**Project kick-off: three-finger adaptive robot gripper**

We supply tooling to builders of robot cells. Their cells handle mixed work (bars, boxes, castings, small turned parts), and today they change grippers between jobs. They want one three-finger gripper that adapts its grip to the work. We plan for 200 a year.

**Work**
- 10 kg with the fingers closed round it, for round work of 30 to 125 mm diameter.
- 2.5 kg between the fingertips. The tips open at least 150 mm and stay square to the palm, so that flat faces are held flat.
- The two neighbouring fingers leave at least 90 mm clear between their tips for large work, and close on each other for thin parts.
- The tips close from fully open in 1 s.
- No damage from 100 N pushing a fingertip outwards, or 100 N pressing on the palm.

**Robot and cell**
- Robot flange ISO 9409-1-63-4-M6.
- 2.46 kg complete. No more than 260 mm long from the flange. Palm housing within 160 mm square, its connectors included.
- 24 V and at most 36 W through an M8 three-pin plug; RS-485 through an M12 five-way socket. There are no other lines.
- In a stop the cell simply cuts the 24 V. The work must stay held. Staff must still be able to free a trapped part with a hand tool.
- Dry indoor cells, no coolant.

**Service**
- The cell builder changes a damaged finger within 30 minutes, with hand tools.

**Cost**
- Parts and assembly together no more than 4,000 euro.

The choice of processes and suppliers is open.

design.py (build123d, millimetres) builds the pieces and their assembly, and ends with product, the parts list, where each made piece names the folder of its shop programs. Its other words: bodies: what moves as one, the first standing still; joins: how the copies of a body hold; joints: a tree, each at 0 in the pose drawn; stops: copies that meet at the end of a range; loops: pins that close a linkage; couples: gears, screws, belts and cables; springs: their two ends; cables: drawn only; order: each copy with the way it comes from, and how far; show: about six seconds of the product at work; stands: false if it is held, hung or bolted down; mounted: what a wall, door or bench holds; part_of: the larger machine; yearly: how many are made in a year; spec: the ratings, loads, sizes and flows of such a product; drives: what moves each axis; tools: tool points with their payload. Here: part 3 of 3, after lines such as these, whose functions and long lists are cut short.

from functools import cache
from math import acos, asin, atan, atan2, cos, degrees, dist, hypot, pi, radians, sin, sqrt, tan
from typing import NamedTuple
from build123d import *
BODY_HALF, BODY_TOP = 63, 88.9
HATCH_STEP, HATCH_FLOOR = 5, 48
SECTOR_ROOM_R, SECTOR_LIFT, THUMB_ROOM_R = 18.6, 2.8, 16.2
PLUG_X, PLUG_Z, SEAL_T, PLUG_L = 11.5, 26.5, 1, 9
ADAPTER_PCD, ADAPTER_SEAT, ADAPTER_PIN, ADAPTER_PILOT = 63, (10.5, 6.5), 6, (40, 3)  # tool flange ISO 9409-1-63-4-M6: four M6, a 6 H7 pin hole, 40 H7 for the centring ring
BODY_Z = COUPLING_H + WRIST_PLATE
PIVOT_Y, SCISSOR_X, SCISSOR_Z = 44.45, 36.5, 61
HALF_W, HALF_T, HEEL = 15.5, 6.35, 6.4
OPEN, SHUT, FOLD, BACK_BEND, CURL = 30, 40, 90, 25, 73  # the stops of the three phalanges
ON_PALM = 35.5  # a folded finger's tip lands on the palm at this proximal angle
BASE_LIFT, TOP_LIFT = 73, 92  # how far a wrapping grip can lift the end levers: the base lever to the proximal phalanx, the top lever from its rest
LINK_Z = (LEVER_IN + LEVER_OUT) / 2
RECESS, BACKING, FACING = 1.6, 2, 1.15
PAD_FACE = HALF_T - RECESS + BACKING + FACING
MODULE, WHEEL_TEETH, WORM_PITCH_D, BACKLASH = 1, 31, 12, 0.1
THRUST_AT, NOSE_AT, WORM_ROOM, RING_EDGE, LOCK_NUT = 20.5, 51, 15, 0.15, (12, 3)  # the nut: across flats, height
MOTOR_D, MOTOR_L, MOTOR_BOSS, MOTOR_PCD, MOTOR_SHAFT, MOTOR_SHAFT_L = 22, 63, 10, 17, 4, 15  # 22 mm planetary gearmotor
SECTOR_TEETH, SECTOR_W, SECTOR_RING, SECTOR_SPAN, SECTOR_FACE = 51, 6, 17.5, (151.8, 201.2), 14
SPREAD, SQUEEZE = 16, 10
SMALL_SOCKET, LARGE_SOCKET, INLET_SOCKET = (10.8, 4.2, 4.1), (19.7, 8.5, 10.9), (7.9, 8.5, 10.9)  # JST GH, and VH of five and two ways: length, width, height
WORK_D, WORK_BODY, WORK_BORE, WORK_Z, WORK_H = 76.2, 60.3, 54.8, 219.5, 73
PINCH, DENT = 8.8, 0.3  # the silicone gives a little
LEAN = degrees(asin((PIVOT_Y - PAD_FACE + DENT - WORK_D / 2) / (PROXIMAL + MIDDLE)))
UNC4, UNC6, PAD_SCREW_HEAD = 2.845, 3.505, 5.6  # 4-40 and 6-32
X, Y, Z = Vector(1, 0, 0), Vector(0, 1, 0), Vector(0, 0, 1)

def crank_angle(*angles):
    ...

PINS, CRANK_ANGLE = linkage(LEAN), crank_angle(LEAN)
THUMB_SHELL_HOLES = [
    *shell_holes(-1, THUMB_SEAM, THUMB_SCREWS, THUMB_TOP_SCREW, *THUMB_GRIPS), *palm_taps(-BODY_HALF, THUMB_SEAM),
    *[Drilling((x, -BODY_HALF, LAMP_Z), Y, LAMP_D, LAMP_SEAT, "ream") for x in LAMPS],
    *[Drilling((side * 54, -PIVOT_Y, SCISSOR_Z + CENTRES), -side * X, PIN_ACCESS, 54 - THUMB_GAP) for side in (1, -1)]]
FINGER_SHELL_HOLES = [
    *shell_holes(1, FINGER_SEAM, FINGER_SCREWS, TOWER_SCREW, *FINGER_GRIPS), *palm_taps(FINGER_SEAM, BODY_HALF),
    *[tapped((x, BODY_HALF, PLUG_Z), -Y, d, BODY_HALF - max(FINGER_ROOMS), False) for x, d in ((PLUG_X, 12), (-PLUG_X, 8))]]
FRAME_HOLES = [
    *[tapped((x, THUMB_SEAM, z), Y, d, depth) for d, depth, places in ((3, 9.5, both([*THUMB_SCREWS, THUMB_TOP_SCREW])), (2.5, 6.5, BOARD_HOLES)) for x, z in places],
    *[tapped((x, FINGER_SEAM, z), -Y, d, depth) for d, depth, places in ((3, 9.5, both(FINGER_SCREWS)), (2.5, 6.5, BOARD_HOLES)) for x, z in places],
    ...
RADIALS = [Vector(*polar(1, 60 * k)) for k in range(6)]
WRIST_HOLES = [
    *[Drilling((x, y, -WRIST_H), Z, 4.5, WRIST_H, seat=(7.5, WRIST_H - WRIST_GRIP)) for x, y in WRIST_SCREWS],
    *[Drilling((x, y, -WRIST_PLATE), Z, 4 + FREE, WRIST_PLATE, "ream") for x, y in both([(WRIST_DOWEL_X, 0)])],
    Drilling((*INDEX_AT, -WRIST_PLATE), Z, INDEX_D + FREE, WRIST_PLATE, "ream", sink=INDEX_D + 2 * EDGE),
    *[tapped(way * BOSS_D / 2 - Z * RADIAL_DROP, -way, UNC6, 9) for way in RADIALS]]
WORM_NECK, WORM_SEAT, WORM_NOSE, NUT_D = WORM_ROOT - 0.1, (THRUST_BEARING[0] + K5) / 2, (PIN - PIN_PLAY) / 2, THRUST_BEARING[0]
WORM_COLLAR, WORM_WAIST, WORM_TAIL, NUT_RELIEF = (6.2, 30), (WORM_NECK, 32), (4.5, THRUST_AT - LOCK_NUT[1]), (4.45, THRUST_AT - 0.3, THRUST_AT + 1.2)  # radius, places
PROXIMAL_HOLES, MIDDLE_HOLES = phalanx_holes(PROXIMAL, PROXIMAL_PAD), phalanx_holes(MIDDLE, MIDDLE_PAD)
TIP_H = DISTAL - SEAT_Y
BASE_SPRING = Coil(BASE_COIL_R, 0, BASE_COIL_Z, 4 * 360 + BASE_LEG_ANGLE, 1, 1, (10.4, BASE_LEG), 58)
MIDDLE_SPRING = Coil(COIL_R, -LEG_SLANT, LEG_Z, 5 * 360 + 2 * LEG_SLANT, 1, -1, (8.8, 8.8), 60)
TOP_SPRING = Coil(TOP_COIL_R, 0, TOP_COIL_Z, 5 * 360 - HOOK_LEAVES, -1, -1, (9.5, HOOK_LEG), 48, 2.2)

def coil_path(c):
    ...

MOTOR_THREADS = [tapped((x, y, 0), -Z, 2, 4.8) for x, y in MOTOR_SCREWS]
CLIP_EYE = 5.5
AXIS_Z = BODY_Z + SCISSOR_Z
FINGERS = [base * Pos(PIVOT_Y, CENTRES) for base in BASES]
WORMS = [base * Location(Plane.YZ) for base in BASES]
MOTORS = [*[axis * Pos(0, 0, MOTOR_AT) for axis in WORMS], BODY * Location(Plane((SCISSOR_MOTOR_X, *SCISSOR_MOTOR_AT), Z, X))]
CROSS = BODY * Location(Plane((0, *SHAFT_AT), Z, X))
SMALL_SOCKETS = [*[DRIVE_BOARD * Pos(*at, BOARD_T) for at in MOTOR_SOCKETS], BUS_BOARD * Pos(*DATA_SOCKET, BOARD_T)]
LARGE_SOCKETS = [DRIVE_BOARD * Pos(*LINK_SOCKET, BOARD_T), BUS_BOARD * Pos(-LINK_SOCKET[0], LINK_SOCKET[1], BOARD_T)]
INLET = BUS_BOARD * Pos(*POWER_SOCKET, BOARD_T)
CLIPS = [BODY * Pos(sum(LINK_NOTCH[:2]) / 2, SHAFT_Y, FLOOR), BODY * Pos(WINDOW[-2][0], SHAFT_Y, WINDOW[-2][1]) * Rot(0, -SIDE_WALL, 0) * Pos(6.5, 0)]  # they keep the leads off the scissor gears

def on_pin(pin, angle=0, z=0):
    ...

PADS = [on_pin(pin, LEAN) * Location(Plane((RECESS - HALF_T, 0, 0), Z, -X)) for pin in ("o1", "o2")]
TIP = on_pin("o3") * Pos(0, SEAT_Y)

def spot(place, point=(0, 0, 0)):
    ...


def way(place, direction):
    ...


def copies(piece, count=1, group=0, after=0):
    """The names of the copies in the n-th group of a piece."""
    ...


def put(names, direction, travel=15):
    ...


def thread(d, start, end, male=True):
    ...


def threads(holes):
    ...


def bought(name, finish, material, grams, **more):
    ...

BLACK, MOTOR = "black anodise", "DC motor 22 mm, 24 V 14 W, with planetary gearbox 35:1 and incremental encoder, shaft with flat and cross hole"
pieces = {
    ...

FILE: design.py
    **{name: {"bought": size} for name, size in {
        "Long shell screw": "ISO4762 M3x35", "Tip screw": "ISO4762 M3x10", "Motor screw": "ISO4762 M2x6", "Mount screw": "ISO4762 M2.5x12", "Board screw": "ISO4762 M2.5x12",
        "Wrist dowel": "ISO2338 4x8", "Shell dowel": "ISO2338 3x8", "Crank dowel": "ISO2338 3x8", "Carrier dowel": "ISO2338 3x8", "Link pin": "ISO2338 3x8", "Tip dowel": "ISO2338 3x6",
        "Mount dowel": "ISO2338 2x8", "Base dowel": "ISO2338 2.5x8", "Cross pin": "ISO2338 2x8"}.items()},
    **{f"Thrust bearing {ring}": bought("double-row angular contact ball bearing 3800-2RS, 10 x 19 x 7", "steel", "steel", grams) for ring, grams in (("inner", 2.8), ("outer", 5.2))},
    **{f"Shaft bearing {ring}": bought("flanged ball bearing F688ZZ, 8 x 16 x 5", "steel", "steel", grams) for ring, grams in (("inner", 1.2), ("outer", 3.2))},
    "Lock nut": bought("thin hexagon nut M10 x 0.75, 12 across, 3 high", "zinc steel", "steel", 1.2, threads=[thread(NUT_D, (0, 0, 0), (0, 0, LOCK_NUT[1]), False)]),
    "Shaft spacer": bought("spacer 8.1 x 11 x 4.95, from lengths in steps of 0.05", "steel", "steel", 1.7),
    "Coupling screw": bought("socket cap screw 6-32 UNC x 3/4", "blackened steel", "steel", 1.7, threads=[thread(UNC6, (0, 0, 0), (0, 0, -19.05))]),
    **{name: bought("countersunk screw 4-40 UNC x 1/4, cross recess", finish, "stainless steel", 0.4, threads=[thread(UNC4, (0, 0, -1.4), (0, 0, -6.35))])
       for name, finish in (("Pad screw", "stainless steel"), ("Palm screw", "blackened steel"))},
    "Drive pin": bought("coiled spring pin ISO 8748, 1.5 x 8, heavy duty, hardened", "steel", "spring steel", 0.09),
    "Index dowel": bought("dowel pin 3/16 x 3/8 inch", "steel", "steel", 1.3),
    "Snap ring": bought("low-section retaining ring 5 x 0.6, for a 4.8 groove", "stainless steel", "spring steel", 0.08, flexible=True),
    "Joint bush": bought("plain bush 5 x 7 x 3, oiled sintered bronze", "bronze", "bronze", 0.4),
    "Nose bush": bought("plain bush 5 x 7 x 8, oiled sintered bronze", "bronze", "bronze", 1),
    "Gearmotor": bought(MOTOR, "steel", "steel", 107, threads=threads(MOTOR_THREADS)),
    "Gearmotor shaft": bought(MOTOR, "steel", "steel", 3),
    "Data receptacle": bought("M12 panel socket, 5 ways, with leads", "nickel", "brass", 18, threads=[thread(12, (0, 0, 0), (0, 0, -PLUG_L))]),
    "Power receptacle": bought("M8 panel plug, 3 ways, 60 V 4 A, with leads", "nickel", "brass", 7, threads=[thread(8, (0, 0, 0), (0, 0, -PLUG_L))]),
    "Data washer": bought("polyamide washer 12.2 x 18 x 1", "black plastic", "PA6", 0.15),
    "Power washer": bought("polyamide washer 8.2 x 12 x 1", "black plastic", "PA6", 0.07),
    "Light pipe": bought("press-in light pipe 3 x 32", "clear", "PC", 0.3),
    "Board spacer": bought("spacer 2.7 x 5 x 5", "aluminium", "aluminium", 0.2),
    "Cable clip": bought("self-adhesive cable clip 8 x 10", "white plastic", "PA6", 0.3),
    "Small socket": bought("JST BM06B-GHS header, 6 ways, 1 A", "white plastic", "PA6", 0.2),
    "Small plug": bought("JST GHR-06V-S crimp plug, keyed", "white plastic", "PA6", 0.15),
    "Large socket": bought("JST B5P-VH header, 5 ways, 10 A", "white plastic", "PA6", 1.6),
    "Large plug": bought("JST VHR-5N crimp plug, keyed", "white plastic", "PA6", 1.6),
    "Inlet socket": bought("JST B2P-VH header, 2 ways, 10 A", "white plastic", "PA6", 0.7),
    "Inlet plug": bought("JST VHR-2N crimp plug, keyed", "white plastic", "PA6", 0.7),
    "Sleeve": bought("flanged pipe sleeve, 2 inch", "aluminium", "aluminium", 150, prop=True)}
for name, holes in {"Frame": FRAME_HOLES, "Thumb shell": THUMB_SHELL_HOLES, "Finger shell": FINGER_SHELL_HOLES, "Wrist": WRIST_HOLES, "Proximal phalanx": PROXIMAL_HOLES, "Middle phalanx": MIDDLE_HOLES}.items():
    pieces[name]["threads"] = threads(holes)
pieces["Worm"]["threads"] = [thread(NUT_D, (0, 0, WORM_TAIL[1]), (0, 0, NUT_RELIEF[1]))]

bodies = {"palm": ["Frame-1"], "work": ["Sleeve-1"], "scissor motor": ["Gearmotor shaft-4", "Motor gear-1", "Set screw-1"],
          "scissor shaft": ["Scissor shaft-1", "Shaft gear-1", "Set screw-2", "Right scissor worm-1", "Left scissor worm-1", "Shaft spacer-1", *copies("Cross pin", 2), *copies("Shaft bearing inner", 2)]}
joints = [
    {"name": "scissor B", "type": "hinge", "on": "palm", "moves": "base B", "at": [SCISSOR_X, PIVOT_Y, AXIS_Z], "axis": [0, 1, 0], "range": [PINCH - SQUEEZE, PINCH + SPREAD]},
    {"name": "scissor C", "type": "hinge", "on": "palm", "moves": "base C", "at": [-SCISSOR_X, PIVOT_Y, AXIS_Z], "axis": [0, -1, 0], "range": [PINCH - SQUEEZE, PINCH + SPREAD]},
    {"name": "scissor shaft", "type": "hinge", "on": "palm", "moves": "scissor shaft", "at": spot(CROSS), "axis": [1, 0, 0]},
    {"name": "scissor motor", "type": "hinge", "on": "palm", "moves": "scissor motor", "at": spot(MOTORS[3]), "axis": [1, 0, 0]},
    {"name": "work", "type": "slide", "on": "palm", "moves": "work", "at": [0, 0, WORK_Z], "axis": [0, 0, 1], "range": [0, 40], "loose": True}]  # the workpiece has no guide: the tips hold it by friction
couples = [{"follows": "scissor shaft", "drive": "scissor B", "ratio": SECTOR_TEETH, "between": ["Right scissor worm-1", "Right sector-1"]},
           {"follows": "scissor C", "drive": "scissor shaft", "ratio": 1 / SECTOR_TEETH, "between": ["Left sector-1", "Left scissor worm-1"]},
           {"follows": "scissor motor", "drive": "scissor shaft", "ratio": -1, "between": ["Motor gear-1", "Shaft gear-1"]}]
# A gearmotor runs at 315 rpm and gives 0.375 N m at 0.72 A, 0.47 N m at 0.9 A. A worm, polished and in EP grease, passes on 48 % and locks itself.
# So a tip closes at 114 mm/s and presses with 51 N, at peak 64 N. The scissor's figures are those of each of its two fingers.
drives = [{"joint": "scissor B", "by": ["Gearmotor-4", "Gearmotor shaft-4"], "rated": 4.2, "peak": 5.3, "speed": 37, "brake": False}]
# All screws and the lock nuts go in with medium thread locker.
joins = [["Index dowel-1", "Coupling-1", "press"], ["Palm facing-1", "Palm plate-1", "overmould"], *[[name, "Frame-1", "glue"] for name in copies("Cable clip", 2)],
         *[[name, "Frame-1", "press"] for name in copies("Wrist dowel", 2) + copies("Shell dowel", 4) + copies("Carrier dowel", 2) + copies("Mount bush", 2)],
         *[[name, "Thumb shell-1", "press"] for name in copies("Light pipe", 3) + ["Pivot bush-1"]],
         *[[name, "Finger shell-1", "press"] for name in copies("Pivot bush", 2, after=1)],
         ["Cross pin-1", "Right scissor worm-1", "press"], ["Cross pin-2", "Left scissor worm-1", "press"], *[[name, "Scissor carrier-1", "press"] for name in copies("Shaft bearing outer", 2)],
         *[[f"{size} socket-{k + 1}", f"{on} board-1", "solder"] for size, boards in (("Small", 4 * ["Drive"] + ["Bus"]), ("Large", ["Drive", "Bus"]), ("Inlet", ["Bus"])) for k, on in enumerate(boards)],
         *[[f"{size} plug-{k + 1}", f"{size} socket-{k + 1}", "press"] for size, count in (("Small", 5), ("Large", 2), ("Inlet", 1)) for k in range(count)]]  # the plugs latch or have a friction lock
stops = [{"joint": f"scissor {letter}", "at": PINCH + SPREAD, "between": [f"{side} sector-1", "Frame-1"]} for letter, side in (("B", "Right"), ("C", "Left"))]
loops, springs, drive_steps, finger_steps = [], [], [], []

for i, (letter, f, axis) in enumerate(zip("ABC", FINGERS, WORMS)):
    one = lambda piece: f"{piece}-{i + 1}"
    some = lambda piece, count: copies(piece, count, i)
    body = lambda part: f"{part} {letter}"
    root = body("base") if i else "palm"
    back, up, left = (Vector(way(f, d)) for d in (X, Y, Z))
    pins, rings, bushes, link_pins, uppers, pad_screws = some("Joint pin", 3), some("Snap ring", 6), some("Joint bush", 6), some("Link pin", 8), some("Upper coupler", 2), some("Pad screw", 4)

    # Joint pins and sleeves are free to turn; each is listed with the piece that carries it
    bodies.setdefault(root, []).extend([*map(one, ("Finger base", "Motor mount", "Gearmotor", "Thrust bearing outer", "Nose bush", "Base spring")), pins[0], *rings[:2],
                                        *some("Motor screw", 3), *some("Base screw", 3), *some("Mount screw", 3), *some("Mount dowel", 2), *some("Base dowel", 2), *[["Right sector-1"], ["Left sector-1"]][i - 1] * bool(i)])
    bodies.update({body(part): names for part, names in {
        "worm": [*map(one, ("Worm", "Gearmotor shaft", "Drive pin", "Thrust bearing inner", "Lock nut"))],
        "crank": [one("Crank"), one("Worm wheel"), one("Crank dowel"), *some("Crank screw", 2)],
        "proximal": [*map(one, ("Proximal phalanx", "Proximal pad", "Proximal facing", "Middle spring", "Spring sleeve")), *pad_screws[:2], *bushes[:2], pins[1], *rings[2:4]],
        "middle": [*map(one, ("Middle phalanx", "Middle pad", "Middle facing", "Top sleeve")), *pad_screws[2:], *bushes[2:4], pins[2], *rings[4:]],
        "distal": [*map(one, ("Distal phalanx", "Fingertip", "Tip facing", "Tip dowel", "Top spring")), *some("Tip screw", 2), *bushes[4:]],
        "rocker": [one("Rocker")], "base lever": [one("Base lever")], "middle lever": [one("Middle lever")], "top lever": [one("Top lever")],
        "drive coupler": [one("Drive coupler"), *link_pins[:2]], "upper drive coupler": [uppers[0], *link_pins[2:4]],
        "return coupler": [one("Return coupler"), *link_pins[4:6]], "upper return coupler": [uppers[1], *link_pins[6:]]}.items()})

    def hinge(part, on, pin, z=0, span=None, **held):
        joint = {"name": body(part), "type": "hinge", "on": on, "moves": body(part), "at": spot(f, (*PINS[pin], z)), "axis": list(left)}
        if span:
            joint["range"] = [round(a, 1) for a in span]
            joint["after"] = {**{body(name.replace("_", " ")): round(a, 1) for name, a in held.items()}, "scissor B": PINCH + 2}
        return joint

    joints += [
        {"name": body("worm"), "type": "hinge", "on": root, "moves": body("worm"), "at": spot(axis, (0, 0, PIVOT_Y)), "axis": list(back)},
        hinge("crank", root, "o1", 0, (crank_angle(-OPEN) - CRANK_ANGLE, crank_angle(ON_PALM, FOLD, -BACK_BEND) - CRANK_ANGLE), middle=0, base_lever=0, top_lever=0),
        hinge("proximal", root, "o1", 0, (-OPEN - LEAN, SHUT - LEAN), middle=0, distal=OPEN + LEAN, top_lever=0),
        hinge("middle", body("proximal"), "o2", 0, (0, FOLD), proximal=20 - LEAN, distal=LEAN - 20, top_lever=0),
        hinge("distal", body("middle"), "o3", 0, (LEAN - BACK_BEND, LEAN + CURL), proximal=26.5, middle=14, top_lever=-14.7),
        hinge("rocker", body("proximal"), "o2", LINK_Z), hinge("drive coupler", body("crank"), "a", LINK_Z), hinge("upper drive coupler", body("rocker"), "c", LINK_Z),
        hinge("base lever", root, "o1", -LINK_Z, (0, LEAN + BASE_LIFT), proximal=0, middle=28, top_lever=-5), hinge("middle lever", body("proximal"), "o2", -LINK_Z),
        hinge("top lever", body("distal"), "o3", -LINK_Z, (-TOP_LIFT, 0), proximal=22, middle=15, distal=TOP_LIFT - 22 - 15),
        hinge("return coupler", body("base lever"), "e", -LINK_Z), hinge("upper return coupler", body("middle lever"), "g", -LINK_Z)]
    loops += [{"between": [body(link), body(eye)], "at": spot(f, (*PINS[pin], z)), "axis": list(left)} for link, eye, pin, z in (
        ("drive coupler", "rocker", "b", LINK_Z), ("upper drive coupler", "distal", "d", LINK_Z), ("return coupler", "middle lever", "f", -LINK_Z), ("upper return coupler", "top lever", "h", -LINK_Z))]
    couples.append({"follows": body("worm"), "drive": body("crank"), "ratio": -WHEEL_TEETH, "between": [one("Worm"), one("Worm wheel")]})
    drives.append({"joint": body("crank"), "by": [one("Gearmotor"), one("Gearmotor shaft")], "rated": 5.6, "peak": 7, "speed": 60, "brake": False})
    stops += [{"joint": body(part), "at": round(at, 1), "between": [one(a), one(b)]} for part, ends, a, b in (
        ("proximal", (-OPEN - LEAN, SHUT - LEAN), "Proximal phalanx", "Finger base"), ("middle", (0, FOLD), "Middle phalanx", "Proximal phalanx"),
        ("distal", (LEAN - BACK_BEND, LEAN + CURL), "Distal phalanx", "Middle phalanx"),
        ("base lever", (0,), "Base lever", "Finger base"), ("base lever", (LEAN + BASE_LIFT,), "Base lever", "Proximal phalanx"),
        ("top lever", (0,), "Top lever", "Distal phalanx"), ("top lever", (-TOP_LIFT,), "Base lever", "Finger base")) for at in ends]  # the top lever has no far stop of its own: its chain comes to rest on the base
    for name, coil, place, first, second in (("Base spring", BASE_SPRING, on_pin("o1"), root, body("base lever")), ("Middle spring", MIDDLE_SPRING, on_pin("o2", LEAN), body("proximal"), body("middle")),
                                             ("Top spring", TOP_SPRING, on_pin("o3"), body("distal"), body("top lever"))):
        wire = Wire(coil_path(coil))
        springs.append({"copy": one(name), "from": [first, spot(f * place, wire @ 0)], "to": [second, spot(f * place, wire @ 1)]})

    joins += [*[[one(a), one(b), "overmould"] for a, b in (("Proximal facing", "Proximal pad"), ("Middle facing", "Middle pad"), ("Tip facing", "Fingertip"))],
              *[[one(a), one(b), "press"] for a, b in (("Thrust bearing inner", "Worm"), ("Drive pin", "Gearmotor shaft"), ("Nose bush", "Finger base"), ("Crank dowel", "Worm wheel"), ("Tip dowel", "Distal phalanx"))],
              *[[name, one("Motor mount"), "press"] for name in some("Mount dowel", 2) + some("Base dowel", 2)],
              *[[name, one(("Proximal", "Middle", "Distal")[k // 2] + " phalanx"), "press"] for k, name in enumerate(bushes)],
              *[[name, (one("Drive coupler"), uppers[0], one("Return coupler"), uppers[1])[k // 2], "press"] for k, name in enumerate(link_pins)],
              *[[name, pins[k // 2], "snap"] for k, name in enumerate(rings)]]

    def bushed(part, k):
        return [put(one(f"{part} phalanx"), up), put(bushes[2 * k], left), put(bushes[2 * k + 1], -left)]

    def padded(part, k):
        front = way(f * PADS[k], Z)
        return [{"group": body(f"{part} pad"), "steps": [put(one(f"{part} pad"), front), put(one(f"{part} facing"), front)]}, put("@" + body(f"{part} pad"), front), put(pad_screws[2 * k:2 * k + 2], front)]

    def pinned(k):
        return [put(pins[k], left, 40), put(rings[2 * k], left, 5), put(rings[2 * k + 1], -left, 5)]

    # The mount goes in from outside; the motor follows nose first from inside, so that its lead passes no bore.
    drive_steps.append([
        {"group": body("mount"), "steps": [put(one("Motor mount"), back), put(some("Mount dowel", 2), -back), put(some("Base dowel", 2), back)]},
        put("@" + body("mount"), back, 20), put(some("Mount screw", 3), -back, 40),
        {"group": body("motor"), "steps": [put([one("Gearmotor"), one("Gearmotor shaft")], back), put(one("Drive pin"), up, 10)]},
        put("@" + body("motor"), -back, 55), put(some("Motor screw", 3), back)])

    # What lies in a joint goes onto a sleeve or hub, and that into the lugs of its phalanx. A short slave pin keeps it there until the joint pin pushes the slave out.
    along = way(f * on_pin("o1", LEAN), Y)
    below = [-c for c in along]
    finger_steps.append([{"group": body("finger"), "steps": [
        put(one("Finger base"), up), put(one("Nose bush"), back),
        {"group": body("worm"), "steps": [put(one("Worm"), back), put([one("Thrust bearing outer"), one("Thrust bearing inner")], -back), put(one("Lock nut"), -back)]}, put("@" + body("worm"), -back, 45),
        {"group": body("wheel"), "steps": [put(one("Worm wheel"), left), put(one("Crank"), left), put(one("Crank dowel"), left), put(some("Crank screw", 2), left),
                                           put(one("Base lever"), -left), put(one("Base spring"), -left)]},
        {"group": body("first phalanx"), "steps": [*bushed("Proximal", 0), put("@" + body("wheel"), below, 30)]}, put("@" + body("first phalanx"), up, 35), *pinned(0),
        {"group": body("rocker"), "steps": [put(one("Spring sleeve"), left), put(one("Middle spring"), left), put(one("Rocker"), left), put(one("Middle lever"), -left)]},
        {"group": body("second phalanx"), "steps": [*bushed("Middle", 1), put("@" + body("rocker"), below, 20)]}, put("@" + body("second phalanx"), along, 30), *pinned(1),
        {"group": body("top"), "steps": [put(one("Top sleeve"), left), put(one("Top lever"), -left), put(one("Top spring"), left)]},
        {"group": body("third phalanx"), "steps": [*bushed("Distal", 2), put(one("Tip dowel"), up), put("@" + body("top"), -up, 20)]}, put("@" + body("third phalanx"), up, 30), *pinned(2),
        *[put(name, back, 25) for name in (*uppers, one("Drive coupler"), one("Return coupler"))], put(link_pins[:4], left, 20), put(link_pins[4:], -left, 20),
        *padded("Proximal", 0), *padded("Middle", 1),
        {"group": body("tip"), "steps": [put(one("Fingertip"), up), put(one("Tip facing"), -back)]}, put("@" + body("tip"), up), put(some("Tip screw", 2), up, 35)]},
        put("@" + body("finger"), back, 45), put(some("Base screw", 3), back, 45)])


def board_steps(name, k, out, **sockets):
    all_of = lambda half: [f"{size.title()} {half}-{n}" for size, numbers in sockets.items() for n in numbers]
    return [{"group": name, "steps": [put(f"{name}-1", out), put(all_of("socket"), out)]},
            put(copies("Board spacer", 4, k), out), put("@" + name, out), put(copies("Board screw", 4, k), out, 20), put(all_of("plug"), out)]


order = [
    put("Frame-1", Z), put(copies("Mount bush", 2), -Y, 45), put(copies("Shell dowel", 2), -Y), put(copies("Shell dowel", 2, 1), Y), put(copies("Wrist dowel", 2), -Z),
    *[put(f"Cable clip-{k + 1}", way(place, Z), 10) for k, place in enumerate(CLIPS)],
    {"group": "scissor drive", "steps": [
        put("Scissor carrier-1", Z), put("Scissor shaft-1", X, 65), put(["Shaft bearing outer-1", "Shaft bearing inner-1"], X, 45), put(["Shaft bearing outer-2", "Shaft bearing inner-2"], -X, 40),
        put(["Gearmotor-4", "Gearmotor shaft-4"], -X, 45), put(copies("Motor screw", 3, 3), X), put("Shaft spacer-1", -X, 35),
        put("Motor gear-1", X), put("Set screw-1", Z), put("Shaft gear-1", X, 40), put("Set screw-2", Z),
        put("Right scissor worm-1", X, 25), put("Left scissor worm-1", -X, 25), put(copies("Cross pin", 2), Z)]},
    put("@scissor drive", Y, 50), put(copies("Carrier dowel", 2), -Z), put(copies("Carrier screw", 2), -Z),
    # A sector is lowered onto its worm through the hatch, and held there until its mount is in.
    *[step for i, sector, side in ((1, "Right sector-1", 1), (2, "Left sector-1", -1)) for step in (
        {"put": [sector], "path": [[0, 0, SECTOR_LIFT], [0, HATCH_STEP - 0.5 - SECTOR_FACE, 0], [-side * 7.5, 0, 0], [0, 0, 55]]}, *drive_steps[i])], *drive_steps[0],
    {"group": "palm pad", "steps": [put("Palm plate-1", Z), put("Palm facing-1", Z)]}, put("@palm pad", Z), put(copies("Palm screw", 2, 1), Z),
    *finger_steps[1], *finger_steps[2], *finger_steps[0],
    *board_steps("Drive board", 0, -Y, small=(1, 2, 3, 4), large=[1]), *board_steps("Bus board", 1, Y, small=[5], large=[2], inlet=[1]),
    put("Thumb shell-1", -Y, 70), put(copies("Shell screw", 4) + copies("Long shell screw", 2), -Y, 50), put("Pivot bush-1", -Y), put(copies("Light pipe", 3), -Y, 40),
    {"group": "receptacle side", "steps": [put("Finger shell-1", Y), put(["Data washer-1", "Power washer-1"], Y), put("Data receptacle-1", Y), put("Power receptacle-1", Y)]}, put("@receptacle side", Y, 70),
    put(copies("Shell screw", 4, 1) + copies("Long shell screw", 2, 1), Y, 50), put(copies("Pivot bush", 2, after=1), Y),
    put(copies("Palm screw", 2), Z, 130), {"put": ["Palm screw-5"], "path": [[0, 0, 12], [0, 45, 0]]},
    put("Wrist-1", -Z), put(copies("Wrist screw", 6), -Z, 25),
    {"group": "robot side", "steps": [put("Coupling-1", Z), put("Index dowel-1", Z)]}, put("@robot side", -Z),
    *[put(f"Coupling screw-{k + 1}", out, 30) for k, out in enumerate(RADIALS)], put("Sleeve-1", Z, 30)]


def grasp(scissor, proximal, middle=0, distal=None):
    tip = 0 if distal is None else proximal + middle + distal
    base, top = (coil.radius * coil.degrees for coil in (BASE_SPRING, TOP_SPRING))  # in series, the two springs share the tip's turn by their lengths of wire
    lift = tip * base / (base + top)
    finger = {"crank": crank_angle(proximal, middle, distal) - CRANK_ANGLE, "middle": middle, "base lever": lift, "top lever": lift - tip}
    return {"scissor B": scissor + PINCH, **{f"{part} {letter}": round(angle, 1) for letter in "ABC" for part, angle in finger.items()}}


def lead(d, *through, finish="black rubber"):
    return {"d": d, "finish": finish, "through": [list(point) for point in through]}


def inside(x, y, z, direction):
    return "palm", [x, y, BODY_Z + z], list(direction)


def into(place, size):
    return "palm", spot(place, (0, 0, size[2] + 2.5)), way(place, -Z)


def clipped(place, direction, aside=0):
    return "palm", spot(place, (aside, 0, CLIP_EYE)), list(direction)


def out_of(on, motor, direction):
    return on, spot(motor, direction * (MOTOR_D / 2 - 0.8) + Z * (2.5 - MOTOR_L)), way(motor, direction)


product = {
    "name": "Three-finger adaptive gripper", "yearly": 200, "part_of": "robot arm", "stands": False, "mounted": ["Coupling-1"],
    "pieces": pieces, "bodies": bodies, "joins": joins, "joints": joints, "stops": stops, "loops": loops, "couples": couples, "springs": springs, "drives": drives,
    "tools": [{"on": "Palm plate-1", "at": [0, 0, BODY_Z + BODY_TOP + 45], "payload_kg": 10}, {"on": "Fingertip-1", "at": spot(FINGERS[0] * TIP, (-PAD_FACE, TIP_H / 2, 0)), "payload_kg": 2.5}],
    # 24 V: M8 receptacle (4 A) - power lead - bus board (4 A fuse, surge diode) - link cable (AWG 20, on 10 A plugs) - the four bridges of the drive board, 3.6 A at the very most.
    # 3.3 V, 0.05 A: step-down converter on the bus board - RS-485 transceiver.
    # 3.3 V, 0.12 A: step-down converter on the drive board - microcontroller, the four encoders and the three lamps.
    # Gearmotors 1 to 4 (A, B, C, scissor), 0.9 A peak: bridges U3 to U6, each with its own current limit, and the timers' encoder inputs, by one six-core lead each.
    # A motor that presses stands still and takes 8 W. The microcontroller reads the four shunts, and slows motors that run under load so that the hand takes 36 W at most.
    # RS-485: M12 receptacle - data lead - surge diodes - transceiver - link cable. There is no brake or stop input: the cell cuts the 24 V, and the worms hold.
    "cables": [
        lead(2.4, out_of("palm", MOTORS[0], -X), inside(9, 48, 41.5, X), inside(40, 47, 38, X), inside(49.5, 37, 34, -Y), clipped(CLIPS[1], -Y),
             inside(49, -35, 33, -Y), inside(41.5, -44.5, 28, (-0.83, 0, -0.55)), into(SMALL_SOCKETS[0], SMALL_SOCKET)),
        lead(2.4, out_of("base B", MOTORS[1], -X), inside(36.5, -47.5, 43, -Z), into(SMALL_SOCKETS[1], SMALL_SOCKET)),
        lead(2.4, out_of("base C", MOTORS[2], -X), inside(-36.5, -47.5, 43, -Z), into(SMALL_SOCKETS[2], SMALL_SOCKET)),
        lead(2.4, out_of("palm", MOTORS[3], Y), inside(-48.5, -35, 31.3, -Y), inside(-41.2, -44, 27.2, (0.86, 0, -0.5)), into(SMALL_SOCKETS[3], SMALL_SOCKET)),
        *[lead(2, (*into(LARGE_SOCKETS[0] * Pos(-apart, 0), LARGE_SOCKET)[:2], [0, -1, 0]), inside(12.7, -50 - apart, 12.8, X), inside(22.5 + apart, -38, 12.5, Y), clipped(CLIPS[0], Y, apart), inside(22.5 + apart, 36, 12.5, Y),
               inside(12.7, 48 + apart, 12.8, -X), into(LARGE_SOCKETS[1] * Pos(apart, 0), LARGE_SOCKET), finish=colour) for apart, colour in ((1.1, "red plastic"), (-1.1, "grey plastic"))],
        # The receptacles' leads lie in a loop, so that they can be plugged in while their shell stands 40 off.
        lead(2.4, inside(-PLUG_X, BODY_HALF + SEAL_T - PLUG_L, PLUG_Z, -Y), inside(-PLUG_X, 45.5, 35, Z), inside(-19.5, 45.5, 42.5, -X), inside(-39, 46, 42.5, -X), inside(-47, 47.5, 34.5, -Z), inside(-39, 48.5, PLUG_Z, X),
             into(INLET, INLET_SOCKET), finish="red plastic"),
        lead(2.4, inside(PLUG_X, BODY_HALF + SEAL_T - PLUG_L, PLUG_Z, -Y), inside(20, 45.5, 23, (0.87, 0, -0.5)), inside(37, 42.5, 17.5, X), inside(45.5, 42.5, 25.5, Z), inside(38.5, 42, 32.5, -X),
             into(SMALL_SOCKETS[4], SMALL_SOCKET), finish="blue plastic")],
    "order": order,
    "show": [{"move": {"work": 40}, "seconds": 0.6}, {"move": grasp(SPREAD, -OPEN + 1), "seconds": 1.4}, {"move": grasp(0, 12), "seconds": 1.2}, {"move": grasp(0, 12, 35, -12), "seconds": 0.8},
             {"move": grasp(0, 12, 55, 20), "seconds": 0.8}, {"move": grasp(0, -10), "seconds": 1.2}, {"move": grasp(-PINCH, LEAN), "seconds": 0.7}, {"move": {"work": 0}, "seconds": 0.5}],
    "spec": {"grams": 2460, "volts": 24, "watts": 36, "mates": [["Coupling-1", f"PCD {ADAPTER_PCD}"]],
             "loads": [{"on": "Fingertip-1", "newtons": 100, "way": [0, -1, 0], "at": spot(FINGERS[0] * TIP, (-HALF_T, TIP_H / 2, 0))},
                       {"on": "Palm plate-1", "newtons": 100, "way": [0, 0, -1], "at": [0, 0, BODY_Z + BODY_TOP + BACKING]}]}}
